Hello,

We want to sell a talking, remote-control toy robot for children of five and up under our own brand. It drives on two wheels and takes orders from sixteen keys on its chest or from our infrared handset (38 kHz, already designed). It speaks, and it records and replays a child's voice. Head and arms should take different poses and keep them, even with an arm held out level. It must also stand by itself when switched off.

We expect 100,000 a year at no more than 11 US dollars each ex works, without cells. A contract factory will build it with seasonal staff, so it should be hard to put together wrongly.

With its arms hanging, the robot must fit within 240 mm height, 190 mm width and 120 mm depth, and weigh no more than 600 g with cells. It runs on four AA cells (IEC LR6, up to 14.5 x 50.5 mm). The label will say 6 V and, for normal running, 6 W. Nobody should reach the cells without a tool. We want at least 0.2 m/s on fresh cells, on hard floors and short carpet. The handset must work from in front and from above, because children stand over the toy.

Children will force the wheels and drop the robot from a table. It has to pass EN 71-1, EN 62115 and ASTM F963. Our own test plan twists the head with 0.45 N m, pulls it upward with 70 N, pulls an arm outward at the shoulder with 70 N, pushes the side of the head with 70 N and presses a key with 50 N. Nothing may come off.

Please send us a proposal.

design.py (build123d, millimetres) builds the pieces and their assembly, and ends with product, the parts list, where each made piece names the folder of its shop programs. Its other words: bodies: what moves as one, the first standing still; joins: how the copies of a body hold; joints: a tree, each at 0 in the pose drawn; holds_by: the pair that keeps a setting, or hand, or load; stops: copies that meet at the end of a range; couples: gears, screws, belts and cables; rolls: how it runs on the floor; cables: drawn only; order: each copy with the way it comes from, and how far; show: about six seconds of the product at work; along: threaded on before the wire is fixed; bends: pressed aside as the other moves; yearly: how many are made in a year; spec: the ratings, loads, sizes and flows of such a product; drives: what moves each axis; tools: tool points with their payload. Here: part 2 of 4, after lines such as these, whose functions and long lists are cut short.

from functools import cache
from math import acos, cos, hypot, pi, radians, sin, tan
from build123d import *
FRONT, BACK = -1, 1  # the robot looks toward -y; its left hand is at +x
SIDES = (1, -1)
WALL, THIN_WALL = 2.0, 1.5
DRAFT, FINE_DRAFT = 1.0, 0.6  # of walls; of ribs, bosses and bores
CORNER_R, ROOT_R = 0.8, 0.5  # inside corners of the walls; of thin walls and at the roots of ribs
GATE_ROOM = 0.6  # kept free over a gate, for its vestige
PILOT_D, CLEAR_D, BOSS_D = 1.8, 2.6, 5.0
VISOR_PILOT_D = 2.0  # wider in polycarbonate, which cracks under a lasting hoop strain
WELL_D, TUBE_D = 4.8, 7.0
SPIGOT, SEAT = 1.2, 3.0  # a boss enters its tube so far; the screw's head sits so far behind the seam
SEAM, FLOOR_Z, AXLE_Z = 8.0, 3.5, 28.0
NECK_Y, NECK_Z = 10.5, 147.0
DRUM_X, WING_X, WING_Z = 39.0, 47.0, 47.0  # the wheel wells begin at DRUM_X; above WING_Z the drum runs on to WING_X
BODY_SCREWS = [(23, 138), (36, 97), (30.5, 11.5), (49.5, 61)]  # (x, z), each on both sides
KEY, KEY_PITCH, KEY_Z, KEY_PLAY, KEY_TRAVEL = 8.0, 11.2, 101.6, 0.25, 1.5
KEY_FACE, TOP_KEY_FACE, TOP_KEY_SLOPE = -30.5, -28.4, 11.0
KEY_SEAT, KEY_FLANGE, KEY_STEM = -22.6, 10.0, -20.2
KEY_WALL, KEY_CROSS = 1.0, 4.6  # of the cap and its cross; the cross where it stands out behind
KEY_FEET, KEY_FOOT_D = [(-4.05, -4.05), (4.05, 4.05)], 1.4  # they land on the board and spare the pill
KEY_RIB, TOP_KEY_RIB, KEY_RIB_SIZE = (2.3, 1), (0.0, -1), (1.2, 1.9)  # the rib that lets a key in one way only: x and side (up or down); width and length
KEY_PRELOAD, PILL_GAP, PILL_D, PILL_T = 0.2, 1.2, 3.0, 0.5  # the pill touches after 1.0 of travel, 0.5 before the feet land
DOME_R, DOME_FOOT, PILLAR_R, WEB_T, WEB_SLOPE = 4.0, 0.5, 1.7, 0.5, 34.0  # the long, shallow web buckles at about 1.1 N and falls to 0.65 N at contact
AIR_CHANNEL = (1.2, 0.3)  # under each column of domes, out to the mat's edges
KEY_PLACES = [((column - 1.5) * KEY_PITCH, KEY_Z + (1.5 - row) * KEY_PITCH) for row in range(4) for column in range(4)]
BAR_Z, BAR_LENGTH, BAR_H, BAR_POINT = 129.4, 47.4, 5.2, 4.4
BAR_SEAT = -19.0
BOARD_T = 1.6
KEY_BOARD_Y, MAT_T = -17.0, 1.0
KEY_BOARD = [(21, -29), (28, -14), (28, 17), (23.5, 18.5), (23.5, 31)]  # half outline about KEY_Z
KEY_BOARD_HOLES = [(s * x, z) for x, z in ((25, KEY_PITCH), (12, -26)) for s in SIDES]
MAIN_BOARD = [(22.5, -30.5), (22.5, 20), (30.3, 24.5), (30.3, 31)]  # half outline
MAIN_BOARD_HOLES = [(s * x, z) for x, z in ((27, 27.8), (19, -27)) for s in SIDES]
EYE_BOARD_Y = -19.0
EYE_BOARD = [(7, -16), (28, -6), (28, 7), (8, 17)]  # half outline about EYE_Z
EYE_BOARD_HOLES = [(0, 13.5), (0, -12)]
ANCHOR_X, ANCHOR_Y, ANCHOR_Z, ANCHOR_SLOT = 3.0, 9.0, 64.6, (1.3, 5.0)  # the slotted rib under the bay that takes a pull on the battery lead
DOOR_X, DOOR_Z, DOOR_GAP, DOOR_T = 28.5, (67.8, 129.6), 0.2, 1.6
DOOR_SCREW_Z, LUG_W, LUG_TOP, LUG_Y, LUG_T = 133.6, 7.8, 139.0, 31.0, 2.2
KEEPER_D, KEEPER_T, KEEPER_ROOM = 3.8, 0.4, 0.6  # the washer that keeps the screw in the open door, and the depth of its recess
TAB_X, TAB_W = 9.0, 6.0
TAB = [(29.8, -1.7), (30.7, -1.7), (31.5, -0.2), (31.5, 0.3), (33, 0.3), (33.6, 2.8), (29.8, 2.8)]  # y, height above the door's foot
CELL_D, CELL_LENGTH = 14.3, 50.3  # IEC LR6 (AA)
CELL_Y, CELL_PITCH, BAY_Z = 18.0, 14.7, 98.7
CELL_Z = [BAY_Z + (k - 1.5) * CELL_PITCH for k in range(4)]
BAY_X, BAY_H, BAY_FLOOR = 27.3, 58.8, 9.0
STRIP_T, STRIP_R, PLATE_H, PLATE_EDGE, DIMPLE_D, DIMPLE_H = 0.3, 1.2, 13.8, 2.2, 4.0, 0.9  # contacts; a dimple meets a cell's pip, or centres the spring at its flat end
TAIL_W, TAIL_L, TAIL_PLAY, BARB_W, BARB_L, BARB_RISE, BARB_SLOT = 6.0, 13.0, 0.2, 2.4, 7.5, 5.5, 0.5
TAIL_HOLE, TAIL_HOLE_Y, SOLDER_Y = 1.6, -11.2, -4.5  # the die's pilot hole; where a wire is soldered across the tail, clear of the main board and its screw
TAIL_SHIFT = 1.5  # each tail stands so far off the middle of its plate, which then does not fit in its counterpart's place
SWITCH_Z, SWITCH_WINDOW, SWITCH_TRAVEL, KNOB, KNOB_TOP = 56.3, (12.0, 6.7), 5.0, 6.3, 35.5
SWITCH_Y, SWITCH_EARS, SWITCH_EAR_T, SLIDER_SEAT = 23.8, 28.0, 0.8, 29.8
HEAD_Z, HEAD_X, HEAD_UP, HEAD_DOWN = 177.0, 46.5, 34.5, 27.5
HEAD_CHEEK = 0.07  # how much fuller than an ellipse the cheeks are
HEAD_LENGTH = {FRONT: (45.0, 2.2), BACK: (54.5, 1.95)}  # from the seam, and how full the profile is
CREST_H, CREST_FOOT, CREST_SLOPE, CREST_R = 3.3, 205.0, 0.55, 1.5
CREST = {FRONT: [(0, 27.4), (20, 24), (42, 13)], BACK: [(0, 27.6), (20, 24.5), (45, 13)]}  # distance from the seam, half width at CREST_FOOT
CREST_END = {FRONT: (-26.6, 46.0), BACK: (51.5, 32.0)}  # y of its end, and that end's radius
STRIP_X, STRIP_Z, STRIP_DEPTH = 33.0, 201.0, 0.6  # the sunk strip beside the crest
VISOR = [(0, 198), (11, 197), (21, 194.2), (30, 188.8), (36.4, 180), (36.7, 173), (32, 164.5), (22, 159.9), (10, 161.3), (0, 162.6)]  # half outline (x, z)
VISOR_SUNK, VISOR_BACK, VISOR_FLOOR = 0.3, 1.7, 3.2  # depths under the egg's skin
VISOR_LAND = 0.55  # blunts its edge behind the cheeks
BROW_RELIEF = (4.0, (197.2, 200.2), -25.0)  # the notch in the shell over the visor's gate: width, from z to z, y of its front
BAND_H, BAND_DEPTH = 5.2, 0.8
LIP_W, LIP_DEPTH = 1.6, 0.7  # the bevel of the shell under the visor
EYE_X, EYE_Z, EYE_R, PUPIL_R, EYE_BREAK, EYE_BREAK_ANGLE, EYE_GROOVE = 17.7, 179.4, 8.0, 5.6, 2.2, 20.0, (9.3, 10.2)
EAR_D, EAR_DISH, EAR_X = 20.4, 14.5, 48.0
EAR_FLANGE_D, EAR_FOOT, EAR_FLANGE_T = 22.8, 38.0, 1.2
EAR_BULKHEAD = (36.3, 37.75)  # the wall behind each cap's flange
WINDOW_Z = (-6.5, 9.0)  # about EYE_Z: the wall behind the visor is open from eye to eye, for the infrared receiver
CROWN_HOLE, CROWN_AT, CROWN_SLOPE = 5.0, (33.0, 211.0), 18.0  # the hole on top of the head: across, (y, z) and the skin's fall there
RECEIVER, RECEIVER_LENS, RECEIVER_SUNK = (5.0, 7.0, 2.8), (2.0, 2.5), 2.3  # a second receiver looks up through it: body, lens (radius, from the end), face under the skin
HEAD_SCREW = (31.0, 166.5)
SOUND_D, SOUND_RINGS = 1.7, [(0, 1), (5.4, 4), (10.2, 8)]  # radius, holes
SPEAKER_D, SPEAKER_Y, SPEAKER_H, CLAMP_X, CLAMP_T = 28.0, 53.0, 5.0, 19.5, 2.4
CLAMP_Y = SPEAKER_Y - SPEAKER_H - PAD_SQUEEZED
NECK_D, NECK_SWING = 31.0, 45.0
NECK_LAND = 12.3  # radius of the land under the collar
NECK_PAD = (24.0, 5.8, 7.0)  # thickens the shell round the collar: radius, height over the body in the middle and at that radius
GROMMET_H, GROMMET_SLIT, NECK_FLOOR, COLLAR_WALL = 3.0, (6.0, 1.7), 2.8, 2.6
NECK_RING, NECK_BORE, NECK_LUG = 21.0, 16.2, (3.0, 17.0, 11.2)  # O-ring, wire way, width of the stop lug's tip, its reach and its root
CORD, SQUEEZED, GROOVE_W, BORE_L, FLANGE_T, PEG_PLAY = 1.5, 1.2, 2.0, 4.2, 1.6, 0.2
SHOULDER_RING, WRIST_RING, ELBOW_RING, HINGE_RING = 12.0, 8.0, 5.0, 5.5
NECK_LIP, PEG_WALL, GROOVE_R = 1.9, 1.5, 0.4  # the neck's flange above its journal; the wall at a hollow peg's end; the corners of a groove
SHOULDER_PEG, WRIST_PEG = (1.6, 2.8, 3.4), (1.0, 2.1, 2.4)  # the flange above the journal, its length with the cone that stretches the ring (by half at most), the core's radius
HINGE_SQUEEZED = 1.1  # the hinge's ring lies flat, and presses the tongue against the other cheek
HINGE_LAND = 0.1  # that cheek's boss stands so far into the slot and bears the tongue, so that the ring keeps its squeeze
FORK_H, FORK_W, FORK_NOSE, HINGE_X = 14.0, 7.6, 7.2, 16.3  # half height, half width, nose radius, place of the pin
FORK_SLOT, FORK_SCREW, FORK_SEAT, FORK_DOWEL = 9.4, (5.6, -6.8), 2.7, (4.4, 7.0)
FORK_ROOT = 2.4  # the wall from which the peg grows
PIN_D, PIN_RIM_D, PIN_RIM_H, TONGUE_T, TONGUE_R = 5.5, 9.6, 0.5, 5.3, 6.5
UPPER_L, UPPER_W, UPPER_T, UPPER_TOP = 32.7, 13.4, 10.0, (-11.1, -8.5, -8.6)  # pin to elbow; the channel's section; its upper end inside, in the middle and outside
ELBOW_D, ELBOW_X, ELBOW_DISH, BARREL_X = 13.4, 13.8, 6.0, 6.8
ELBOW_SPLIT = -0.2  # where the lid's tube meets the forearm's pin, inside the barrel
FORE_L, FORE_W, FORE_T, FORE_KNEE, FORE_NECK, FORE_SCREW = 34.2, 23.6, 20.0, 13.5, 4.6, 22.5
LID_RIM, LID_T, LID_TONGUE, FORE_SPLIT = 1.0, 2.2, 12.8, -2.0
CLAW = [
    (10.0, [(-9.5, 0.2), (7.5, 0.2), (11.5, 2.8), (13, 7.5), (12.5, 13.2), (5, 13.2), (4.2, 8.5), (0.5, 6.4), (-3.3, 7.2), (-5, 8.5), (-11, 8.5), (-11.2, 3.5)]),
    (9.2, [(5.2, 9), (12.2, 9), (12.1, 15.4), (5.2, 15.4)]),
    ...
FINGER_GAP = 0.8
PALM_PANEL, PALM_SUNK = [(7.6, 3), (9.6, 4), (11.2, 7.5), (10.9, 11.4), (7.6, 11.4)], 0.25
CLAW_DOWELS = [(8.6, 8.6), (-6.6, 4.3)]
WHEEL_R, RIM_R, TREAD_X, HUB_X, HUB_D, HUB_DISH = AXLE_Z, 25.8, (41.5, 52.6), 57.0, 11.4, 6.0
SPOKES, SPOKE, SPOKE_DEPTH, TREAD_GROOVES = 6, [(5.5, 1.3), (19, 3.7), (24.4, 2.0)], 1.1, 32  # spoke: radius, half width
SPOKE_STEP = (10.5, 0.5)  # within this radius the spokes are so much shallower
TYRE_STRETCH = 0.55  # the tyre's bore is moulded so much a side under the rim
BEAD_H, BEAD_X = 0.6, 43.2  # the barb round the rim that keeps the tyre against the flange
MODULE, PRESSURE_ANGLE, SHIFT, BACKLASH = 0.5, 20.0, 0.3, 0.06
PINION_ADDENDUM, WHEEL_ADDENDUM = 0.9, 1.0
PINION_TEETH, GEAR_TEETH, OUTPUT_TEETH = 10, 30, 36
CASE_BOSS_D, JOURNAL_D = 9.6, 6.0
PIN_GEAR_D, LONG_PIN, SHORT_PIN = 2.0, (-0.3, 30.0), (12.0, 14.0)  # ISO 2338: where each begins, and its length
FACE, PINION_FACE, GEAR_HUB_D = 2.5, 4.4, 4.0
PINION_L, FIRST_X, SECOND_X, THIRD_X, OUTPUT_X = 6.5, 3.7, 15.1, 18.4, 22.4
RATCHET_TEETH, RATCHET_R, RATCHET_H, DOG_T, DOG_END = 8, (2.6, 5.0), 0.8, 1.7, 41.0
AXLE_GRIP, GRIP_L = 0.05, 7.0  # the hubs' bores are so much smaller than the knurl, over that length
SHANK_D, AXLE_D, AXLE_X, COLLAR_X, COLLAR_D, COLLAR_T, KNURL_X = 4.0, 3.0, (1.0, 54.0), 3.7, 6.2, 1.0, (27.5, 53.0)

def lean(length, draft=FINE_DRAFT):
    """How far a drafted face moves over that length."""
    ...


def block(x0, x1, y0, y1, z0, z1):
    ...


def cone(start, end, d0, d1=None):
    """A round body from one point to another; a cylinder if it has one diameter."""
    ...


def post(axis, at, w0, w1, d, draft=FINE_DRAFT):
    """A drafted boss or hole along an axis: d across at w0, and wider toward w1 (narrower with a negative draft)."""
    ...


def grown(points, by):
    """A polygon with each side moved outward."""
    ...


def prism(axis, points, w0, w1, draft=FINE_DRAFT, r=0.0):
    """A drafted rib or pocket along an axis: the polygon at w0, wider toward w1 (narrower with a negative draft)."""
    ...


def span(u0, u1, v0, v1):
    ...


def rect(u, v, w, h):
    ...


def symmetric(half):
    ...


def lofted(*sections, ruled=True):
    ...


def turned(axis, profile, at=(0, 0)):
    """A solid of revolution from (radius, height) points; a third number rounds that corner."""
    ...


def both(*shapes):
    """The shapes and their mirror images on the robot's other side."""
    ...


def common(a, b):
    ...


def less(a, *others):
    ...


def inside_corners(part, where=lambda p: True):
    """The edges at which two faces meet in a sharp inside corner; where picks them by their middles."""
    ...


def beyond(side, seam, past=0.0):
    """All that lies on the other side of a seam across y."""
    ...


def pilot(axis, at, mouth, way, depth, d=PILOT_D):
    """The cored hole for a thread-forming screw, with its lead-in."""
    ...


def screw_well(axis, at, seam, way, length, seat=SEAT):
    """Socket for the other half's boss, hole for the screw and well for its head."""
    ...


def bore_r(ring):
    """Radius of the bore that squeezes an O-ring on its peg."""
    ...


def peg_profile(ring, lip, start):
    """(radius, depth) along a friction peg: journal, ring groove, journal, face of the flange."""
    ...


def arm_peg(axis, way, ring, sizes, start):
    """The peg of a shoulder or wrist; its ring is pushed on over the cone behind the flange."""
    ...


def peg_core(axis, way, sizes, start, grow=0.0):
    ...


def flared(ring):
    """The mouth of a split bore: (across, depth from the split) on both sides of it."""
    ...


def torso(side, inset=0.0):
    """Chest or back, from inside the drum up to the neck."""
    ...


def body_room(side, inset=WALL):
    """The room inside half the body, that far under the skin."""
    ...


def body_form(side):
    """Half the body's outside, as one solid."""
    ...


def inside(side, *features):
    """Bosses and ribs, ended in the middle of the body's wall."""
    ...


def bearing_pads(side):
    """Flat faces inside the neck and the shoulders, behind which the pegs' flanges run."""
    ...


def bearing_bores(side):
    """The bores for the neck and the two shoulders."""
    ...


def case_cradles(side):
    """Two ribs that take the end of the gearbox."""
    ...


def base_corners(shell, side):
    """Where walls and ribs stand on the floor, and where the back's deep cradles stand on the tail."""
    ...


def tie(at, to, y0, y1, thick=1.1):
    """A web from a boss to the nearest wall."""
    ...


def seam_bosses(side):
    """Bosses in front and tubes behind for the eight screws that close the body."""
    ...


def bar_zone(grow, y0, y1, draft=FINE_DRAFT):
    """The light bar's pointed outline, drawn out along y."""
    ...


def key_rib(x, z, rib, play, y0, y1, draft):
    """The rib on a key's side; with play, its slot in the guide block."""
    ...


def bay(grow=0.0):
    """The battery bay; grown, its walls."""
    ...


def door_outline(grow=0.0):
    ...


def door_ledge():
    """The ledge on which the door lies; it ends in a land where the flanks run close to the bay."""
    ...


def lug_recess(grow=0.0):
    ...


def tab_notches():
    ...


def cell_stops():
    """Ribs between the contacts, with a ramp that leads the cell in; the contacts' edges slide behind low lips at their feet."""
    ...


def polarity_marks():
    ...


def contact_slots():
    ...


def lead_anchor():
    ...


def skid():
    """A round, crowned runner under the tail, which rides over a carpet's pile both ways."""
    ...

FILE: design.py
def make_body_back():
    with BuildPart() as shell:
        add(body_form(BACK))
        add(body_room(BACK), mode=Mode.SUBTRACT)
        add([*bearing_pads(BACK), *case_cradles(BACK)])
        add(seam_bosses(BACK))
        fillet(base_corners(shell.part, BACK), ROOT_R)
        # Battery bay, with the anchor of the battery lead under it
        add(inside(BACK, bay(THIN_WALL), lug_recess(THIN_WALL), post("y", (0, DOOR_SCREW_Z), LUG_Y - 8.2, LUG_Y, BOSS_D).fuse(tie((0, DOOR_SCREW_Z), (0, DOOR_Z[1] - 1), LUG_Y - 6.5, LUG_Y))))
        add(inside(BACK, lead_anchor()))
        fillet(inside_corners(shell.part, lambda p: abs(p.X - ANCHOR_X) < 1 and ANCHOR_Z + 1 < p.Z < DOOR_Z[0] + 0.5), ROOT_R)
        add(inside(BACK, door_ledge()))
        fillet(inside_corners(shell.part, lambda p: abs(p.Z - BAY_Z - BAY_H / 2 - THIN_WALL) < 0.4 and LUG_W < abs(p.X) < BAY_X - 2), ROOT_R)
        add([bay(), lug_recess(), less(prism("y", door_outline(), 15, 45), torso(BACK, DOOR_T + 0.25))], mode=Mode.SUBTRACT)
        for s in SIDES:  # a cell that is pressed at one end tips over these, and its other end rises
            cradle = prism("y", rect(s * 12, BAY_Z, 1.2, BAY_H + 1), CELL_Y - 3, BAY_FLOOR - 0.5)
            add(less(cradle, *(cone((-20, CELL_Y, z), (20, CELL_Y, z), CELL_D + 0.2) for z in CELL_Z)))
        fillet(inside_corners(shell.part, lambda p: abs(p.X) < BAY_X - 1 and -0.1 < p.Y - BAY_FLOOR < 5 and abs(p.Z - BAY_Z) < BAY_H / 2 + 0.5), ROOT_R)  # the contacts need square corners at the ends
        add([*cell_stops(), *polarity_marks()])
        add([*contact_slots(), *tab_notches()], mode=Mode.SUBTRACT)
        add([common(slot, body_room(BACK)) for slot in both(prism("y", span(TAB_X - TAB_W / 2 - 0.3, TAB_X + TAB_W / 2 + 0.3, DOOR_Z[0] - 3, DOOR_Z[0] + 0.2), 35, SEAM - 0.8))], mode=Mode.SUBTRACT)
        # Seat of the slider and bosses of the switch
        add(inside(BACK, prism("y", rect(0, SWITCH_Z, SWITCH_EARS - 2, 9.4), SLIDER_SEAT, 38), *both(post("y", (SWITCH_EARS / 2, SWITCH_Z), SWITCH_Y, 38, BOSS_D))))
        add(prism("y", rect(0, SWITCH_Z, *SWITCH_WINDOW), SLIDER_SEAT - 0.5, 38, DRAFT, 0.6), mode=Mode.SUBTRACT)
        # Tongues that close the notches for the gearbox
        tongue = prism("y", span(DRUM_X - 1.45, DRUM_X - 0.05, AXLE_Z - 4.6, AXLE_Z + 4.6), SEAM + 0.5, 2.5, -FINE_DRAFT)
        add(both(less(tongue, cone((30, 0, AXLE_Z), (45, 0, AXLE_Z), CASE_BOSS_D + 0.2))))
        add(both(skid()))
        add(bearing_bores(BACK), mode=Mode.SUBTRACT)
        add([screw_well("y", (s * x, z), SEAM, 1, 45) for x, z in BODY_SCREWS for s in SIDES], mode=Mode.SUBTRACT)
        add(post("y", (0, DOOR_SCREW_Z), LUG_Y - KEEPER_ROOM, LUG_Y + 1, KEEPER_D + 0.3), mode=Mode.SUBTRACT)
        add([pilot("y", (0, DOOR_SCREW_Z), LUG_Y - KEEPER_ROOM, -1, 6), *both(pilot("y", (SWITCH_EARS / 2, SWITCH_Z), SWITCH_Y, 1, 5.8))], mode=Mode.SUBTRACT)
    return shell.part


def make_battery_door():
    with BuildPart() as door:
        add(common(prism("y", door_outline(-DOOR_GAP), 15, 45, -FINE_DRAFT), less(torso(BACK), torso(BACK, DOOR_T))))
        add(common(prism("y", span(-LUG_W / 2, LUG_W / 2, DOOR_Z[1] - 1.6, LUG_TOP), LUG_Y, 45, -FINE_DRAFT), torso(BACK, 0.3)))
        add(prism("y", span(-LUG_W, LUG_W, DOOR_Z[1] + 0.6, NECK_Z), LUG_Y + LUG_T, 45), mode=Mode.SUBTRACT)
        add(post("y", (0, DOOR_SCREW_Z), LUG_Y - 1, LUG_Y + 4, CLEAR_D, 0), mode=Mode.SUBTRACT)
        # Ribs that keep the cells down, and the two tabs that hook under the shell
        add([common(rib, torso(BACK, DOOR_T / 2)) for rib in both(prism("y", rect(15, BAY_Z, 1.1, BAY_H - 6), CELL_Y + CELL_D / 2 + 0.3, 45))])
        fillet(inside_corners(door.part, lambda p: abs(p.X) > LUG_W), ROOT_R)
        add(both(prism("x", [(y, DOOR_Z[0] + z) for y, z in TAB], TAB_X - TAB_W / 2, TAB_X + TAB_W / 2, 0)))
    return door.part


def make_light_bar():
    with BuildPart() as bar:
        add(common(bar_zone(0, BAR_SEAT, -30, -FINE_DRAFT), torso(FRONT, -0.2)))
        add(bar_zone(1.0, BAR_SEAT, KEY_BOARD_Y, -FINE_DRAFT))
        add(common(prism("y", rect(0, BAR_Z, BAR_LENGTH - 2 * BAR_POINT, BAR_H - 2.2), KEY_BOARD_Y + 0.5, -30, -FINE_DRAFT), torso(FRONT, 1.3)), mode=Mode.SUBTRACT)
        fillet(inside_corners(bar.part, lambda p: abs(p.Y - BAR_SEAT) > 0.1), ROOT_R)
    return bar.part


def key(face, slope, rib):
    """A cap along y with its flange, and a cross that presses the whole crown of its dome; y = 0 is the seat of the flange."""
    top, size = face - KEY_SEAT, KEY + lean(face - KEY_SEAT)
    with BuildPart() as cap:
        add(prism("y", rect(0, 0, size, size), 0, top - 2, -FINE_DRAFT, 1.0))
        split(bisect_by=Plane((0, top, 0), z_dir=(0, cos(radians(slope)), -sin(radians(slope)))))
        fillet(cap.faces().sort_by(Axis.Y)[0].edges(), 0.85)
        add(prism("y", rect(0, 0, KEY_FLANGE, KEY_FLANGE), 0, 1, 0, 1.4))
        add(post("y", (0, 0), KEY_STEM - KEY_SEAT, 0.5, KEY_CROSS))
        quarter = prism("y", span(KEY_WALL / 2, KEY / 2 - KEY_WALL, KEY_WALL / 2, KEY / 2 - KEY_WALL), KEY_STEM - KEY_SEAT + 0.1, top + 1.2 + lean(KEY / 2, slope), -FINE_DRAFT, ROOT_R + 0.1)
        quarter = quarter.fillet(ROOT_R, quarter.faces().sort_by(Axis.Y)[0].edges())
        add([quarter.rotate(Axis.Y, 90 * k) for k in range(4)], mode=Mode.SUBTRACT)  # four round-cornered pockets leave the cross
        add([key_rib(0, 0, rib, 0, 0.5, -KEY_RIB_SIZE[1], -FINE_DRAFT), *(post("y", at, KEY_BOARD_Y - KEY_TRAVEL - KEY_SEAT, 0.5, KEY_FOOT_D) for at in KEY_FEET)])
    return cap.part


def make_key():
    return key(KEY_FACE, 1.0, KEY_RIB)


def make_top_key():
    return key(TOP_KEY_FACE, TOP_KEY_SLOPE, TOP_KEY_RIB)


DOMES = [(x, z - KEY_Z) for x, z in KEY_PLACES]


def web_face(r, off=0.0):
    """(radius, height) on the underside of a dome's web, or that far above it."""
    return r, DOME_FOOT + (DOME_R - r) * tan(radians(WEB_SLOPE)) + off / cos(radians(WEB_SLOPE))


def make_key_mat():
    """Silicone sheet with a click dome under each key, moulded over the carbon pills; z = 0 lies on the board."""
    top, half = KEY_BOARD_Y - KEY_STEM + KEY_PRELOAD, 1.5 * KEY_PITCH + KEY_FLANGE / 2
    ear = [(half + 0.6, -half - 1.6), (half + 0.6, 4), (half + 7, 6), (half + 7, 2 * KEY_PITCH - 6), (half + 0.6, 2 * KEY_PITCH - 4), (half + 0.6, half + 1.6)]
    rim, seat = (web_face(0, WEB_T)[1] - MAT_T) / tan(radians(WEB_SLOPE)), PILL_GAP + PILL_T
    with BuildPart() as mat:
        with BuildSketch():
            Polygon(*symmetric(ear), align=None)
            with Locations(*KEY_BOARD_HOLES[:2]):
                Circle(BOSS_D / 2 + 0.1, mode=Mode.SUBTRACT)
            with Locations(*((x + u, y + v) for x, y in DOMES for u, v in KEY_FEET)):
                Circle(KEY_FOOT_D / 2 + 0.35, mode=Mode.SUBTRACT)
        extrude(amount=MAT_T)
        add([turned("z", [(0, MAT_T / 4), (rim, MAT_T / 4), (rim, MAT_T), web_face(PILLAR_R + 0.3, WEB_T), (PILLAR_R + 0.2, top), (0, top)], at) for at in DOMES])
        add([turned("z", [(0, -1), (DOME_R, -1), web_face(DOME_R), web_face(PILLAR_R), (PILLAR_R - 0.05, seat), (0, seat)], at) for at in DOMES], mode=Mode.SUBTRACT)
        add([prism("z", rect(x, 0, AIR_CHANNEL[0], 3 * half), AIR_CHANNEL[1], -1, 0) for x, _ in DOMES[:4]], mode=Mode.SUBTRACT)
    return mat.part


def board(corners, holes):
    with BuildPart() as card:
        with BuildSketch():
            Polygon(*corners, align=None)
            with Locations(*holes):
                Circle(CLEAR_D / 2, mode=Mode.SUBTRACT)
        extrude(amount=BOARD_T)
    return card.part


def make_key_board():
    return board(symmetric(KEY_BOARD), KEY_BOARD_HOLES)


def make_main_board():
    return board(symmetric(MAIN_BOARD), MAIN_BOARD_HOLES)


def make_eye_board():
    return board(symmetric(EYE_BOARD), EYE_BOARD_HOLES)


def make_power_slider():
    """Along y, from the switch's face."""
    seat, top = SLIDER_SEAT - SWITCH_Y - 0.15, KNOB_TOP - SWITCH_Y
    with BuildPart() as slider:
        add(prism("y", rect(0, 0, KNOB, KNOB), seat, top, -DRAFT, 0.6))
        fillet(slider.faces().sort_by(Axis.Y)[-1].edges(), 0.5)
        add(prism("y", rect(0, 0, SWITCH_WINDOW[0] + SWITCH_TRAVEL + 0.6, 8.6), seat - 1.1, seat, 0, 0.8))
        add(prism("y", rect(0, 0, 5.6, 5.6), 0.05, seat - 1))
        add(prism("y", rect(0, 0, 3.25, 3.25), 0, top - 1.6, -FINE_DRAFT), mode=Mode.SUBTRACT)
    return slider.part


def bent_strip(x, width, y, way, runs):
    """A tongue lanced from a contact, from y on the flat along +y (way 1) or -y. runs: (bend in degrees, straight length after it)."""
    point, heading, low, high = Vector(0, STRIP_T / 2), 0.0, [], []
    across = lambda a: Vector(-sin(radians(a)), cos(radians(a)))
    place = lambda p: Vector(x - width / 2, y + way * p.X, p.Y)
    for bend, length in runs:
        r = (STRIP_R + STRIP_T / 2) * (1 if bend > 0 else -1)
        centre = point + across(heading) * r
        end = centre - across(heading + bend) * r + Vector(cos(radians(heading + bend)), sin(radians(heading + bend))) * length
        for edges, half in ((low, -STRIP_T / 2), (high, STRIP_T / 2)):
            arc = [place(centre - across(heading + bend * f) * (r - half)) for f in (0, 0.5, 1)]
            edges += [Edge.make_three_point_arc(*arc), Edge.make_line(arc[2], place(end + across(heading + bend) * half))]
        point, heading = end, heading + bend
    ends = [Edge.make_line(low[0] @ 0, high[0] @ 0), Edge.make_line(low[-1] @ 1, high[-1] @ 1)]
    return Solid.extrude(Face(Wire([*low, *high, *ends])), (width, 0, 0))


def contact_layout(cells):
    """Half the plate's width, the middle of each dimple, and the root of the barb."""
    return cells * CELL_PITCH / 2 - PLATE_EDGE, [((k - (cells - 1) / 2) * CELL_PITCH, CELL_Y - BAY_FLOOR) for k in range(cells)], -THIN_WALL - 0.2 - BARB_L


def contact(cells, side):
    """A plate with a dimple for each cell, and a barbed tail that passes through the bay's floor at y = 0, off the middle toward that side."""
    half, middles, root = contact_layout(cells)
    off = side * TAIL_SHIFT
    dimple = lambda at, z: cone((*at, z), (*at, z + DIMPLE_H), DIMPLE_D + 2 * DIMPLE_H, DIMPLE_D)
    with BuildPart() as plate:
        with BuildSketch():
            corners = symmetric([(TAIL_W / 2 - 1, -TAIL_L), (TAIL_W / 2, 1 - TAIL_L), (TAIL_W / 2, 0), (half, 0), (half, PLATE_H)])
            Polygon(*((x + off * (abs(x) <= TAIL_W / 2), y) for x, y in corners), align=None)
            with Locations((off, root)):
                Rectangle(BARB_W + 2 * BARB_SLOT, BARB_L + BARB_SLOT, align=(Align.CENTER, Align.MIN), mode=Mode.SUBTRACT)
            with Locations((off, TAIL_HOLE_Y)):
                Circle(TAIL_HOLE / 2, mode=Mode.SUBTRACT)
        extrude(amount=STRIP_T)
        add([dimple(at, STRIP_T) for at in middles])
        add([dimple(at, 0) for at in middles], mode=Mode.SUBTRACT)
        add(bent_strip(off, BARB_W, root, 1, [(-BARB_RISE, BARB_L - 0.15)]))
    return plate.part


def make_left_link_contact():
    """The tail of a link stands on the side of its spring."""
    return contact(2, 1)


def make_right_link_contact():
    return contact(2, -1)


def make_minus_contact():
    return contact(1, 1)


def make_plus_contact():
    return contact(1, -1)


# ---------------------------------------------------------------- head
@cache
def egg(side, inset=0.0):
    """Half the head's smooth form, that far under the skin; an inner one runs a little past the seam."""
    (length, full), ribs = HEAD_LENGTH[side], []
    for k in range(-8, 9):
        across, points = radians(k * 10.5), []
        for i in range(11):
            a = radians(i * 18)
            high = ((HEAD_UP + HEAD_DOWN) / 2 + (HEAD_UP - HEAD_DOWN) / 2 * cos(a) - inset) * cos(a) * cos(across) ** (1 - HEAD_CHEEK * (1 - cos(a)))
            deep = (1 - min(hypot(sin(across), cos(across) * cos(a)), 1) ** full) ** (1 / full) * (length + 2 - inset)
            points.append(Vector((HEAD_X - inset) * sin(across), NECK_Y + side * (deep - 2), HEAD_Z + high))
        ribs.append(Wire([Edge.make_spline(points, parameters=list(range(11))), Edge.make_line(points[-1], points[0])]))
    return less(Solid.make_loft(ribs), beyond(side, NECK_Y, 1))


def crest(side, inset=0.0):
    """The raised ridge over the crown."""
    sections = []
    for away, x in CREST[side]:
        edge = [(x - 1.15 * inset - CREST_SLOPE * (z - CREST_FOOT), z) for z in (188, 218)]
        sections.append([(u, NECK_Y + side * (away - 1.5 * (not away)), z) for u, z in symmetric(edge)])
    y, r = CREST_END[side]
    rake = 0.1 if side == FRONT else 0.5
    centre = Vector(0, y - side * r, 186)
    end = cone(centre, centre + (0, 0, 33), 2 * (r - inset + 14 * rake), 2 * (r - inset - 19 * rake)).rotate(Axis(centre, (0, 0, 1)), -90 * side)
    if side == BACK:
        end = end.fuse(block(-40, 40, NECK_Y - 2, centre.Y, 187, 218.5))
    ridge = common(common(lofted(*sections, ruled=False), end), egg(side, inset - CREST_H)).solid()
    crown = max(ridge.faces(), key=lambda face: face.center().Z)
    return ridge if inset else ridge.fillet(CREST_R, crown.edges().filter_by(lambda e: abs(e.center().Y - NECK_Y) > 3))


def sunk_strip(side):
    """The shallow step on both sides of the crest."""
    sections = [[(u, NECK_Y + side * away, z) for u, z in symmetric([(STRIP_X + spread + 0.5 * (z - STRIP_Z), z) for z in (low, 218)])] for away, spread, low in ((-2, 0, 190), (45, 1, 189) if side == FRONT else (45, 1, 200))]
    return less(lofted(*sections), egg(side, STRIP_DEPTH))


def band(side, grow=0.0):
    """A slab at the height of the ears, wider toward the face and the back."""
    return prism("y", rect(0, HEAD_Z, 110, BAND_H - 0.4 + 2 * grow), NECK_Y - 2 * side, NECK_Y + 60 * side)


def visor_edge(y, grow):
    """The left half of the visor's outline, from the brow down to the chin."""
    (_, top), (_, low), wide = VISOR[0], VISOR[-1], max(x for x, _ in VISOR)
    middle, by = (top + low) / 2, grow + lean(y + 10, DRAFT) - 0.25
    points = [Vector(x * (1 + by / wide), y, middle + (z - middle) * (1 + 2 * by / (top - low))) for x, z in VISOR]
    return Edge.make_spline(points, [Vector(10.5, 0, 0), Vector(-10.5, 0, 0)], parameters=list(range(len(points))), scale=False)


def visor_zone(grow=0.0):
    """The outline of the visor and its two bands, drawn out along y."""
    return Solid.make_loft([Wire(both(visor_edge(y, grow))) for y in (-10, -40)], True).fuse(band(FRONT, grow))


def on_egg(grow, inset, at):
    """A point of the visor's outline, that far under the skin; at runs from 0 at the brow to 1 at the chin."""
    return min((p for p, _ in egg(FRONT, inset).find_intersection_points(Axis(visor_edge(-25, grow) @ at, (0, 1, 0)))), key=lambda p: p.Y)


def visor_land():
    """The strip that takes the feather edge off the back of the visor's left cheek."""
    sections = []
    for at in (k / 24 for k in range(13, 22)):
        y = on_egg(-VISOR_LAND, VISOR_BACK, at).Y
        outer, inner = (visor_edge(y, grow) @ at for grow in (1, -2))
        sections.append([outer, inner, inner + (0, 4, 0), outer + (0, 4, 0)])
    return lofted(*sections, ruled=False)


def visor_lip():
    """The wedge that bevels the shell from band to band under the visor."""
    half = []
    for at in (k / 24 for k in range(12, 25)):
        foot, rim = on_egg(-0.3, LIP_DEPTH + 0.2, at), on_egg(LIP_W + 0.4, -0.2, at)
        half.append([foot, rim, rim - (0, 2, 0), foot - (0, 5, 0)])
    return lofted(*half, *([Vector(-p.X, p.Y, p.Z) for p in corners] for corners in half[-2::-1]), ruled=False)

@cache
def head_room(side, part=1.0):
    """The room inside half the head; part: how much of the wall's thickness is left round it. The whole wall comes with the bulkheads behind the ear caps and the pad round the collar."""
    inset = STRIP_DEPTH + 0.3 + (WALL - STRIP_DEPTH - 0.3) * part
    with BuildPart() as room:
        add(egg(side, inset))
        if part == 1:
            add(both(prism("y", span(*EAR_BULKHEAD, HEAD_Z - 25, HEAD_Z + 25), NECK_Y - 2 * side, NECK_Y + 40 * side)), mode=Mode.SUBTRACT)
            fillet(room.edges(Select.LAST).filter_by(lambda e: side * ((e @ 0.5).Y - NECK_Y) > 0 and EAR_BULKHEAD[0] - 1 < abs((e @ 0.5).X) < EAR_BULKHEAD[1] + 1), ROOT_R)
            reach, middle, rim = NECK_PAD
            add(turned("z", [(0, NECK_Z), (reach, NECK_Z), (reach, NECK_Z + rim), (0, NECK_Z + middle)], (0, NECK_Y)), mode=Mode.SUBTRACT)
        add(crest(side, inset))
        if side == FRONT:
            add(less(visor_zone(THIN_WALL * part), egg(FRONT, VISOR_BACK + (VISOR_FLOOR - VISOR_BACK) * part)), mode=Mode.SUBTRACT)
        if side == FRONT and part == 1:  # blunts the ridges behind the brow and the chin
            fillet(inside_corners(room.part, lambda p: p.Y < -12 and abs(p.X) < 22), ROOT_R)
    return room.part


def neck_profile():
    """The collar that shows, and the friction peg under it. The collar bears on a narrow land, and clears the body's gates outside it."""
    peg = peg_profile(NECK_RING, NECK_LIP, 0)
    peg.append((peg[-1][0], peg[-1][1] + FLANGE_T))
    draft = (-0.05, 0, 0, 0.05, -0.1, 0, -0.14)  # its flat faces are slightly conical
    land = [(NECK_D / 2, NECK_Z + GATE_ROOM + 0.05), (NECK_LAND + 0.2, NECK_Z + GATE_ROOM - 0.05), (NECK_LAND, NECK_Z + 0.1), (peg[0][0], NECK_Z + 0.05)]
    return [(0, NECK_Z + 9), (NECK_D / 2, NECK_Z + 9), *land, *((r, NECK_Z - w - more) for (r, w), more in zip(peg[1:], draft)), (NECK_BORE / 2 + 1.8, NECK_Z - peg[-1][1]), (0, NECK_Z - peg[-1][1])]


def neck_way(grow=0.0):
    """The wires' way through the neck."""
    return turned("z", [(0, NECK_Z - 12), (NECK_BORE / 2 + grow, NECK_Z - 12), (NECK_BORE / 2 + grow, NECK_Z + NECK_FLOOR - grow), (NECK_D / 2 - COLLAR_WALL + grow, NECK_Z + NECK_FLOOR + 0.3 - grow, CORNER_R), (NECK_D / 2 - COLLAR_WALL + grow, NECK_Z + 12), (0, NECK_Z + 12)], (0, NECK_Y))


def ear_seats(play=0.1):
    """The room of each ear cap."""
    return both(turned("x", [(0, EAR_FOOT - play), (EAR_FLANGE_D / 2 + play, EAR_FOOT - play), (EAR_FLANGE_D / 2 + play, EAR_FOOT + EAR_FLANGE_T + play), (EAR_D / 2 + play, EAR_FOOT + EAR_FLANGE_T + play), (EAR_D / 2 + play, EAR_X + 4), (0, EAR_X + 4)], (NECK_Y, HEAD_Z)))


@cache
def head_half(side):
    """What both halves have: egg, crest, half the neck, and the ribs and bulkheads that hold the ear caps."""
    with BuildPart() as half:
        add(egg(side))
        add(sunk_strip(side), mode=Mode.SUBTRACT)
        add([crest(side), turned("z", neck_profile(), (0, NECK_Y))])
        add(beyond(side, NECK_Y), mode=Mode.SUBTRACT)
        add(head_room(side), mode=Mode.SUBTRACT)
        add(neck_way(), mode=Mode.SUBTRACT)
        ribs = both(*(prism("y", span(EAR_FOOT - 1, EAR_X, HEAD_Z + s * 6.4 - 0.6, HEAD_Z + s * 6.4 + 0.6), NECK_Y + 5 * side, NECK_Y + 36 * side) for s in SIDES))
        add([common(rib, head_room(side, 0.5)) for rib in ribs])
        add(ear_seats(), mode=Mode.SUBTRACT)
    return half.part


def eye_holes():
    return [*both(post("y", (EYE_X, EYE_Z), -20, -38, 2 * EYE_R + 3.2)), prism("y", span(-EYE_X, EYE_X, *(EYE_Z + z for z in WINDOW_Z)), -24, -38)]


def visor_post(at, grow=0.0):
    return post("y", at, EYE_BOARD_Y - THIN_WALL + (THIN_WALL if grow > 1 else 0), -38, BOSS_D + 2 * grow)


def neck_lug():
    """A wedge on the neck's flange; each flank lies along y at its end of the swing."""
    (tip, reach, root), low = NECK_LUG, NECK_Z - BORE_L - PEG_PLAY
    ends = ((reach, tip / 2, 0), (root, tip / 2 + (reach - root) * tan(radians(NECK_SWING)), lean(reach - root)))
    return lofted(*([(x, NECK_Y - away, z) for x, z in span(-half, half, low - FLANGE_T + 0.3 - more, low - 0.12 + more)] for away, half, more in ends))


def brow_relief(grow=0.0):
    """The notch for the vestige of the visor's gate; it opens into the crest's hollow."""
    wide, heights, front = BROW_RELIEF
    return prism("y", grown(span(-wide / 2, wide / 2, *heights), grow), front - grow, front + 8)


def make_head_front():
    posts = [(x, EYE_Z + z) for x, z in EYE_BOARD_HOLES]
    with BuildPart() as shell:
        add(head_half(FRONT))
        bosses = [*both(post("y", HEAD_SCREW, NECK_Y, -30, BOSS_D + 2 * lean(SPIGOT))), *(visor_post(at, 1.3) for at in posts)]
        add([common(boss, head_room(FRONT, 0.5)) for boss in bosses])
        add(both(post("y", HEAD_SCREW, NECK_Y + SPIGOT, NECK_Y, BOSS_D)))
        add(less(visor_zone(0.1), egg(FRONT, VISOR_BACK)), mode=Mode.SUBTRACT)
        add(visor_lip(), mode=Mode.SUBTRACT)
        add([*eye_holes(), brow_relief(), *(visor_post(at, 0.1) for at in posts)], mode=Mode.SUBTRACT)
        add([post("y", at, EYE_BOARD_Y + 1, EYE_BOARD_Y - 2, CLEAR_D, 0) for at in posts], mode=Mode.SUBTRACT)
        add(both(pilot("y", HEAD_SCREW, NECK_Y + SPIGOT, -1, 7.5)), mode=Mode.SUBTRACT)
        add(neck_lug())
    return shell.part


def sound_holes():
    return [(r * cos(2 * pi * k / n), HEAD_Z + r * sin(2 * pi * k / n)) for r, n in SOUND_RINGS for k in range(n)]


RECEIVER_AT = Location((0, *CROWN_AT), (-CROWN_SLOPE, 0, 0)) * Pos(0, 0, -RECEIVER_SUNK)


def crown_hole():
    y, z = CROWN_AT
    return post("z", (0, y - lean(RECEIVER_SUNK / 2, CROWN_SLOPE)), z - RECEIVER_SUNK - 1.5, z + 3, CROWN_HOLE)


def make_head_back():
    rim, centre = SPEAKER_Y - 1.8, (0, HEAD_Z)
    with BuildPart() as shell:
        add(head_half(BACK))
        add(less(band(BACK), egg(BACK, BAND_DEPTH)), mode=Mode.SUBTRACT)
        # Seat of the speaker, bosses of its clamp and tubes for the two screws
        seat = less(post("y", centre, rim, 68, SPEAKER_D + 2.8), post("y", centre, 69, rim - 1, SPEAKER_D - 2.8), post("y", centre, SPEAKER_Y, rim - 1, SPEAKER_D + 0.2))
        features = [seat, *both(post("y", (CLAMP_X, HEAD_Z), CLAMP_Y, 66, BOSS_D), post("y", HEAD_SCREW, NECK_Y, 60, TUBE_D))]
        # Flat bed and fences for the receiver in the crown
        fence = span(RECEIVER[0] / 2 + 0.25, RECEIVER[0] / 2 + 1.55, CROWN_AT[1] - 5, CROWN_AT[1] + 3)
        features += [RECEIVER_AT * block(-12, 12, -12, 12, 0, 3), *both(prism("y", fence, CROWN_AT[0] - 5, 55))]
        add([common(feature, head_room(BACK, 0.5)) for feature in features])
        add(crown_hole(), mode=Mode.SUBTRACT)
        add(both(screw_well("y", HEAD_SCREW, NECK_Y, 1, 50), pilot("y", (CLAMP_X, HEAD_Z), CLAMP_Y, 1, 6.5)), mode=Mode.SUBTRACT)
        add([post("y", at, 56, 68, SOUND_D - 0.15) for at in sound_holes()], mode=Mode.SUBTRACT)
    return shell.part


def eye_arcs(play, y0, y1):
    """The two arcs of the left eye, drawn out along y."""
    ring = less(post("y", (EYE_X, EYE_Z), y0, y1, 2 * (EYE_R + play), -FINE_DRAFT), post("y", (EYE_X, EYE_Z), y0, y1, 2 * (PUPIL_R - play)))
    return less(ring, prism("y", rect(EYE_X, EYE_Z, 20, EYE_BREAK - 2 * play), y0 + 1, y1 - 1).rotate(Axis((EYE_X, 0, EYE_Z), (0, 1, 0)), -EYE_BREAK_ANGLE))


def make_visor():
    with BuildPart() as visor:
        add(common(less(egg(FRONT, VISOR_SUNK), egg(FRONT, VISOR_BACK)), visor_zone()))
        add([*ear_seats(), beyond(FRONT, NECK_Y - 5)], mode=Mode.SUBTRACT)
        add(both(visor_land()), mode=Mode.SUBTRACT)
        groove = less(post("y", (EYE_X, EYE_Z), -22, -38, 2 * EYE_GROOVE[1], DRAFT), post("y", (EYE_X, EYE_Z), -22, -38, 2 * EYE_GROOVE[0], -DRAFT))
        add(both(less(groove, egg(FRONT, VISOR_SUNK + 0.4)), eye_arcs(0.1, -24, -37)), mode=Mode.SUBTRACT)
        for x, z in EYE_BOARD_HOLES:
            add(common(visor_post((x, EYE_Z + z)), egg(FRONT, 1.0)))
            add(pilot("y", (x, EYE_Z + z), EYE_BOARD_Y - THIN_WALL, -1, 6.5, VISOR_PILOT_D), mode=Mode.SUBTRACT)
    return visor.part


def make_left_eye():
    """Two lit arcs on a cup that keeps the light in; the eye board holds it against the visor."""
    at = (EYE_X, EYE_Z)
    with BuildPart() as eye:
        add(common(post("y", at, EYE_BOARD_Y, -38, 2 * EYE_R + 2.9, -FINE_DRAFT), egg(FRONT, VISOR_BACK + 0.05)))
        add(common(eye_arcs(0, -24, -37), egg(FRONT, VISOR_SUNK - 0.1)))
        add(common(post("y", at, EYE_BOARD_Y + 1, -38, 2 * EYE_R + 0.7, -FINE_DRAFT), egg(FRONT, VISOR_FLOOR)), mode=Mode.SUBTRACT)
    return eye.part


def make_right_eye():
    with BuildPart() as eye:
        add(make_left_eye())
        mirror(about=Plane.YZ, mode=Mode.REPLACE)
    return eye.part


def make_ear_cap():
    h, r, dish = EAR_X - EAR_FOOT, EAR_D / 2, EAR_DISH / 2
    with BuildPart() as cap:
        add(turned("z", [(0, h - 2.5), (r - 1.7, h - 2.5, 0.6), (r - 1.5, 0), (EAR_FLANGE_D / 2, 0), (EAR_FLANGE_D / 2, EAR_FLANGE_T), (r, EAR_FLANGE_T), (r - 0.2, h, 1.8), (dish + 0.2, h, 0.4), (dish, h - 1), (0, h - 1)]))
    return cap.part


def make_speaker_clamp():
    with BuildPart() as clamp:
        with BuildSketch():
            SlotCenterToCenter(2 * CLAMP_X, 7)
            with Locations((CLAMP_X, 0), (-CLAMP_X, 0)):
                Circle(CLEAR_D / 2, mode=Mode.SUBTRACT)
        extrude(amount=CLAMP_T, taper=DRAFT)
    return clamp.part


def make_cable_clamp_grommet():
    """The head's halves squeeze it, which shuts its slit on the wires; its flange lies on z = 0."""
    r = NECK_BORE / 2 + 0.25
    with BuildPart() as grommet:
        add(turned("z", [(0, -GROMMET_H), (r - 0.6, -GROMMET_H), (r - 0.04, 1 - GROMMET_H), (r, 0), (r + 1.5, 0), (r + 1.45, 1.5), (r - 1.6, 1.5), (r - 1.8, 0.2), (0, 0.2)]))
        add([prism("z", rect(0, 0, *GROMMET_SLIT), 0, end, FINE_DRAFT, 0.6) for end in (-GROMMET_H, 1.5)], mode=Mode.SUBTRACT)
    return grommet.part


# ---------------------------------------------------------------- arms: both have the same pieces
def fork_outline(y, inset=0.0):
    """A fork's cheek: x runs outward from the seat."""
    a, nose = radians(62), FORK_NOSE - inset
    corner, flank, meet = (PEG_PLAY + inset, FORK_H - 1.1 * inset), (10.5, FORK_H - 3 - inset), (HINGE_X + nose * cos(a), nose * sin(a))
    p = lambda q, s: Vector(q[0], y, s * q[1])
    return Wire([*(Edge.make_three_point_arc(p(corner, s), p(flank, s), p(meet, s)) for s in SIDES), Edge.make_three_point_arc(p(meet, 1), (HINGE_X + nose, y, 0), p(meet, -1)), Edge.make_line(p(corner, 1), p(corner, -1))])


def fork_half(side):
    """The half of a shoulder fork on that side of y = 0, without its screw."""
    cheek, outer, rim = side * (TONGUE_T / 2 + 0.15), side * FORK_W, 1.3
    with BuildPart() as half:
        add(Solid.make_loft([fork_outline(0), fork_outline(outer, lean(outer, DRAFT))], True))
        fillet(half.faces().sort_by(Axis.Y)[-(side > 0)].edges().filter_by(lambda e: e.center().X > 2), 1.3)
        add(Solid.make_loft([fork_outline(-side, rim), fork_outline(outer - side * 1.6, rim + 0.15)], True), mode=Mode.SUBTRACT)
        within = Solid.make_loft([fork_outline(0, 0.6), fork_outline(outer, 0.7)], True)
        add([common(prism("y", span(x0, x1, -16, 16), 0, outer - side), within) for x0, x1 in ((FORK_SLOT - 1.2, FORK_SLOT), (0, FORK_ROOT))])
        fillet(inside_corners(half.part), ROOT_R)
        add(less(arm_peg("x", -1, SHOULDER_RING, SHOULDER_PEG, 1.2), beyond(side, 0)))
        add(post("y", (HINGE_X, 0), outer + side * PIN_RIM_H, outer - side, PIN_RIM_D, 20))
        add(prism("y", span(FORK_SLOT, 30, -20, 20), cheek, -side), mode=Mode.SUBTRACT)
        add(post("y", (HINGE_X, 0), cheek - (HINGE_LAND if side == BACK else 0), outer - side, PIN_RIM_D))
        add([post("y", (HINGE_X, 0), outer + side, 0, PIN_D + 0.22), peg_core("x", -1, SHOULDER_PEG, FORK_ROOT + 0.3)], mode=Mode.SUBTRACT)
    return half.part


def make_fork_cap():
    """The half with the screw's well and the friction ring of the hinge."""
    with BuildPart() as half:
        add(fork_half(FRONT))
        add([post("y", FORK_SCREW, 0, 1 - FORK_W, TUBE_D), post("y", FORK_DOWEL, 0, 1 - FORK_W, 4.4)])
        add([screw_well("y", FORK_SCREW, 0, -1, FORK_W + 1, FORK_SEAT), post("y", FORK_DOWEL, -5.5, 0.1, 2.0)], mode=Mode.SUBTRACT)
        add(post("y", (HINGE_X, 0), -TONGUE_T / 2 - 0.05 - HINGE_SQUEEZED, -1, PIN_RIM_D + 0.6, 0), mode=Mode.SUBTRACT)
    return half.part


def make_fork_body():
    with BuildPart() as half:
        add(fork_half(BACK))
        add([post("y", FORK_SCREW, -SPIGOT, FORK_W - 1, BOSS_D), post("y", FORK_DOWEL, -2.5, FORK_W - 1, 1.9)])
        add([tie((FORK_ROOT - 0.5, z), (FORK_SLOT - 0.5, z), 0.3, FORK_W - 1, thick) for z, thick in ((FORK_SCREW[1], 3), (FORK_DOWEL[1], 1.2))])
        add(pilot("y", FORK_SCREW, -SPIGOT, 1, 7.3), mode=Mode.SUBTRACT)
    return half.part


def ridged(width, thick):
    """A section (x, y) that is thickest at x = 0, where the mould parts."""
    return symmetric([(width / 2, lean(width / 2) - thick / 2), (width / 2, thick / 2 - lean(width / 2))])[:2] + [(0, thick / 2)] + [(-width / 2, thick / 2 - lean(width / 2)), (-width / 2, lean(width / 2) - thick / 2), (0, -thick / 2)]


def upper_arm_hollow():
    return prism("x", span(THIN_WALL - UPPER_T / 2, UPPER_T / 2 - THIN_WALL, ELBOW_D / 2 + 0.4 - UPPER_L, UPPER_TOP[0] - THIN_WALL), -UPPER_W / 2 - 0.1, UPPER_W / 2 - 1.8, -FINE_DRAFT)


def make_upper_arm():
    """Hangs along -z from its pin; +x is the outer side."""
    elbow, w = (0, -UPPER_L), UPPER_W / 2
    with BuildPart() as arm:
        with BuildSketch(Plane.XZ):
            Circle(TONGUE_R)
            Polygon((-TONGUE_R, 0), (-TONGUE_R, -12), (TONGUE_R, -12), (TONGUE_R, 0), align=None)
        extrude(amount=TONGUE_T, both=True)
        add(prism("z", ridged(2 * TONGUE_R + 1, TONGUE_T + 0.1), 10, -15, 0), mode=Mode.INTERSECT)
        add(cone((0, -FORK_W - PIN_RIM_H + 0.2, 0), (0, FORK_W + PIN_RIM_H - 0.2, 0), PIN_D))
        channel = prism("z", ridged(UPPER_W, UPPER_T), 0, -UPPER_L, 0)
        channel = channel.fillet(0.8, channel.edges().filter_by(Axis.Z).filter_by(lambda e: abs(e.center().X) > 1))
        add(common(channel, prism("y", [*zip((-w - 1, 0, w + 1), UPPER_TOP), (w + 1, -UPPER_L), (-w - 1, -UPPER_L)], -6, 6, 0)))
        add([post("x", elbow, 0, s * BARREL_X, ELBOW_D, -FINE_DRAFT) for s in SIDES])
        add(upper_arm_hollow(), mode=Mode.SUBTRACT)
        add([prism("x", span(s * (TONGUE_T / 2 + 0.15), s * (FORK_W - 1), -0.8, 0.8), -PIN_D, PIN_D, 0) for s in SIDES], mode=Mode.SUBTRACT)  # cores out the pins
        add([post("x", elbow, 0, s * (BARREL_X + 1), d + 0.2) for s, d in zip(SIDES, (ELBOW_RING, TUBE_D + 0.1))], mode=Mode.SUBTRACT)  # for the forearm's pin and the lid's tube
        r = bore_r(ELBOW_RING)  # this counterbore squeezes the friction ring onto the forearm's pin
        add(turned("x", [(0, BARREL_X - GROOVE_W - 0.2), (r, BARREL_X - GROOVE_W - 0.2), (r + 0.02, BARREL_X - 0.4), (r + 0.4, BARREL_X), (0, BARREL_X)], elbow), mode=Mode.SUBTRACT)
    return arm.part


def forearm_outline(inset=0.0):
    """(y, z) from the elbow."""
    return grown(symmetric([(FORE_W / 2, -FORE_L), (FORE_W / 2, -FORE_KNEE), (FORE_NECK, -FORE_NECK)]), -inset)


def elbow_lug(s):
    """The round cheek on that side of the barrel. The forearm's has a pin and the lid's a tube, and a screw through both ties the cheeks together."""
    r, face, dish = ELBOW_D / 2, BARREL_X + 0.1, ELBOW_DISH / 2
    root, tip, end = (ELBOW_RING / 2, BOSS_D / 2 - 0.09, ELBOW_SPLIT - SPIGOT) if s > 0 else (TUBE_D / 2 + 0.07, TUBE_D / 2, -ELBOW_SPLIT)
    lead = 0.3 if s > 0 else 0.1
    profile = [(0, ELBOW_X - 4.6), (dish - 0.1, ELBOW_X - 4.6), (dish, ELBOW_X, 0.5), (r - 0.12, ELBOW_X, 1.9), (r, face), (root, face), (tip, end + 0.4), (tip - lead, end), (0, end)]
    return turned("x", [(radius, s * x, *rounding) for radius, x, *rounding in profile])


def forearm_room(inset):
    t = FORE_T / 2
    return less(prism("x", forearm_outline(inset), -t - 0.5, t - inset, -FINE_DRAFT), post("x", (0, 0), -t - 1, t, ELBOW_D + 0.4 + 2 * inset))


def wrist_slot(play):
    """The gap in the forearm's end that the lid's tongue fills."""
    return prism("x", rect(0, -FORE_L + BORE_L / 2, LID_TONGUE + 2 * play, BORE_L + 2), 0, -FORE_T / 2 - 1)


def wrist_bore():
    low, high = -FORE_L - 1, BORE_L + 1 - FORE_L
    return cone((0, 0, low), (0, 0, high), 2 * bore_r(WRIST_RING)).fuse(prism("z", [(x, y) for y, x in flared(WRIST_RING)], low, high, 0))


def make_forearm():
    t = FORE_T / 2
    with BuildPart() as box:
        add(prism("x", forearm_outline(), -t, t, -FINE_DRAFT, 1.0))
        fillet(box.faces().sort_by(Axis.X)[-1].edges(), 0.7)
        add(less(prism("x", forearm_outline(1.5), t - 0.3, t + 1, 0), prism("x", forearm_outline(2.1), t - 1, t + 2, 0), post("x", (0, 0), 0, t + 2, ELBOW_D + 1.5, 0)), mode=Mode.SUBTRACT)
        add(forearm_room(WALL), mode=Mode.SUBTRACT)
        add(prism("x", span(-7.8, 7.8, 1 - FORE_L, BORE_L - FORE_L), 0, t - 1))
        fillet(inside_corners(box.part, lambda p: p.X < t - 1), CORNER_R)
        add(prism("x", forearm_outline(LID_RIM), LID_T - t, -t - 1), mode=Mode.SUBTRACT)
        add([post("x", (0, 0), BARREL_X + 0.1, -t - 1, ELBOW_D + 0.3), wrist_slot(0.1), wrist_bore()], mode=Mode.SUBTRACT)
        add([elbow_lug(1), post("x", (0, -FORE_SCREW), FORE_SPLIT - SPIGOT, t - 1, BOSS_D)])
        add([pilot("x", (0, -FORE_SCREW), FORE_SPLIT - SPIGOT, 1, 9), pilot("x", (0, 0), ELBOW_SPLIT - SPIGOT, 1, 8.2)], mode=Mode.SUBTRACT)
    return box.part


def make_forearm_lid():
    t = FORE_T / 2
    with BuildPart() as lid:
        add(less(prism("x", forearm_outline(LID_RIM + 0.12), -t, LID_T - t, 0), post("x", (0, 0), -t - 1, 0, ELBOW_D - 2, 0)))
        add([elbow_lug(-1), post("x", (0, -FORE_SCREW), FORE_SPLIT, 1 - t, TUBE_D)])
        add(prism("x", rect(0, -FORE_L + BORE_L / 2, LID_TONGUE, BORE_L - 0.1), -0.1, -t))
        add([wrist_bore(), screw_well("x", (0, -FORE_SCREW), FORE_SPLIT, -1, t), screw_well("x", (0, 0), ELBOW_SPLIT, -1, t)], mode=Mode.SUBTRACT)
    return lid.part


def claw_half(side):
    """One of the hand's two rows of fingers; it hangs along -z from the wrist."""
    palm = CLAW[0][0]
    with BuildPart() as half:
        for width, corners in CLAW:
            corners = [(x, -z) for x, z in corners]
            segment = prism("y", corners, side * FINGER_GAP / 2, side * width, -DRAFT, 1.9)
            add([segment.fillet(1.3, segment.faces().sort_by(Axis.Y)[-(side > 0)].edges()), prism("y", grown(corners, -0.5), 0, side * FINGER_GAP / 2, 0, 1.4)])
        add(prism("y", [(x, -z) for x, z in PALM_PANEL], side * (palm - PALM_SUNK), side * (palm + 1), 5, 0.4), mode=Mode.SUBTRACT)
        add(less(arm_peg("z", 1, WRIST_RING, WRIST_PEG, 0.9), beyond(side, 0)))
        add(peg_core("z", 1, WRIST_PEG, 2.5), mode=Mode.SUBTRACT)
        add([prism("y", grown([(x, -z) for x, z in corners], -1.6), 0, side * (width - 1.8), -DRAFT) for width, corners in CLAW], mode=Mode.SUBTRACT)
    return half.part


def make_hand_front():
    with BuildPart() as half:
        add(claw_half(FRONT))
        add([post("y", (x, -z), 0, -9, 6.2) for x, z in CLAW_DOWELS])
        add([post("y", (x, -z), -4.5, 0.1, 2.15) for x, z in CLAW_DOWELS], mode=Mode.SUBTRACT)
    return half.part


def make_hand_back():
    with BuildPart() as half:
        add(claw_half(BACK))
        add([post("y", (x, -z), -3.5, 9, 1.95) for x, z in CLAW_DOWELS])
    return half.part


# ---------------------------------------------------------------- wheels and gearbox: round pieces lie along z, which points outward
def dish(drop):
    """The wheel's domed face, lowered by drop."""
    edge, crown = TREAD_X[1] + 0.3 - drop, HUB_X - 0.4 - drop
    with BuildPart() as dome:
        with BuildSketch(Plane.XZ):
            with BuildLine():
                ThreePointArc((0, crown), (RIM_R / 2, crown - 0.3 * (crown - edge)), (RIM_R - 0.6, edge))
                Polyline((RIM_R - 0.6, edge), (RIM_R - 0.6, 40), (0, 40), (0, crown))
            make_face()
        revolve(axis=Axis.Z)
    return dome.part


def make_wheel():
    (inner, outer), bore = TREAD_X, (AXLE_D - AXLE_GRIP) / 2
    with BuildPart() as wheel:
        add(less(dish(0), dish(2.4)))
        add(turned("z", [(RIM_R, BEAD_X + 0.1), (RIM_R + BEAD_H, BEAD_X), (RIM_R + BEAD_H - 0.05, BEAD_X - 0.6), (RIM_R - 0.4, inner), (RIM_R - 1.6, inner), (RIM_R - 1.8, outer - 0.6), (RIM_R - 0.9, outer + 0.2), (RIM_R - 0.5, outer + 0.9), (RIM_R + 0.5, outer + 0.9), (RIM_R + 0.85, outer + 0.6), (RIM_R + 0.9, outer + 0.05), (RIM_R, outer)]))
        spoke = less(prism("z", [*SPOKE, *((r, -w) for r, w in SPOKE[::-1])], outer - 1.5, HUB_X + 1, 5), dish(SPOKE_DEPTH))
        add([spoke.rotate(Axis.Z, 360 * k / SPOKES) for k in range(SPOKES)], mode=Mode.SUBTRACT)
        add(less(common(dish(SPOKE_DEPTH - SPOKE_STEP[1]), post("z", (0, 0), HUB_X, outer, 2 * SPOKE_STEP[0], 5)), dish(SPOKE_DEPTH + 0.6)))
        add(turned("z", [(0, DOG_END), (3.2, DOG_END), (3.4, HUB_X - 2), (HUB_D / 2 + 0.3, HUB_X - 2), (HUB_D / 2 - 0.1, HUB_X, 0.5), (0, HUB_X)]))  # it is pressed on until it meets the dog
        rib = common(prism("z", span(2.5, RIM_R - 1, -0.5, 0.5), inner + 2, HUB_X), dish(1.7))
        add([rib.rotate(Axis.Z, 360 * (k + 0.5) / SPOKES) for k in range(SPOKES)])
        fillet(inside_corners(wheel.part, dish(2).solid().is_inside), ROOT_R)  # behind the face
        add(post("z", (0, 0), HUB_X - 1.4, HUB_X + 0.1, HUB_DISH - 0.8, 15), mode=Mode.SUBTRACT)
        add(turned("z", [(0, DOG_END), (AXLE_D / 2 + 0.4, DOG_END), (bore + 0.07, DOG_END + 0.7), (bore, AXLE_X[1] - GRIP_L), (bore, AXLE_X[1] + 0.3), (0, AXLE_X[1] + 0.3)]), mode=Mode.SUBTRACT)
    return wheel.part


def make_tyre():
    (inner, outer), bore = TREAD_X, RIM_R - TYRE_STRETCH
    step = [(bore + 0.1, BEAD_X + 0.3), (bore + BEAD_H + 0.3, BEAD_X + 0.2), (bore + BEAD_H + 0.35, inner)]  # drops behind the rim's barb
    with BuildPart() as tyre:
        add(turned("z", [*step, (WHEEL_R - 0.1, inner, 1.2), (WHEEL_R, (inner + outer) / 2), (WHEEL_R - 0.1, outer, 1.2), (bore - 0.05, outer)]))
        groove = prism("z", span(WHEEL_R - 0.55, WHEEL_R + 1, -0.4, 0.4), outer - 5, outer + 1)
        add([groove.rotate(Axis.Z, 360 * k / TREAD_GROOVES) for k in range(TREAD_GROOVES)], mode=Mode.SUBTRACT)
    return tyre.part


def toothed(teeth, z0, z1):
    """Involute teeth; a pinion has a tooth on +x, a wheel a gap."""
    shift, addendum = (SHIFT, PINION_ADDENDUM) if teeth == PINION_TEETH else (-SHIFT, WHEEL_ADDENDUM)
    pitch, a = MODULE * teeth / 2, radians(PRESSURE_ANGLE)
    base, root, tip = pitch * cos(a), pitch - MODULE * (1.25 - shift), pitch + MODULE * (addendum + shift)
    involute = lambda r: tan(acos(min(base / r, 1))) - acos(min(base / r, 1))
    half = lambda r: (MODULE * (pi / 2 + 2 * shift * tan(a)) - BACKLASH / 2) / (2 * pitch) + involute(pitch) - involute(r)
    start, edges = max(root, base), []
    for k in range(teeth):
        middle = 2 * pi * (k + 0.5 * (shift < 0)) / teeth
        at = lambda r, s, step=0: Vector(r * cos(middle + step + s * half(r)), r * sin(middle + step + s * half(r)), z0)
        for s in SIDES:
            edges.append(Edge.make_three_point_arc(at(start, s), at((start + tip) / 2, s), at(tip, s)))
            if root < start:
                edges.append(Edge.make_line(at(root, s), at(start, s)))
        edges += [Edge.make_line(at(tip, -1), at(tip, 1)), Edge.make_line(at(root, 1), at(root, -1, 2 * pi / teeth))]
    return Solid.extrude(Face(Wire(edges)), (0, 0, z1 - z0))


def make_motor_pinion():
    """Pressed on, lead-in first, until the flat ram meets the shaft's tip; z = 0 is then flush with it."""
    bore = (PIN_GEAR_D - AXLE_GRIP) / 2
    with BuildPart() as pinion:
        add(toothed(PINION_TEETH, 0, PINION_L))
        add(turned("z", [(0, 0), (bore, 0), (bore, PINION_L - 0.6), (bore + 0.3, PINION_L), (0, PINION_L)]), mode=Mode.SUBTRACT)
    return pinion.part


def compound_gear(hub, length):
    """A wheel and a pinion in one, loose on its pin."""
    with BuildPart() as gear:
        add([cone((0, 0, 0), (0, 0, hub), GEAR_HUB_D), toothed(GEAR_TEETH, hub, hub + FACE), toothed(PINION_TEETH, length - PINION_FACE, length)])
        if length - PINION_FACE > hub + FACE + 1:
            add(post("z", (0, 0), length - PINION_FACE, hub + FACE, MODULE * (PINION_TEETH + 2.6)))
        Hole(PIN_GEAR_D / 2 + 0.06)
    return gear.part
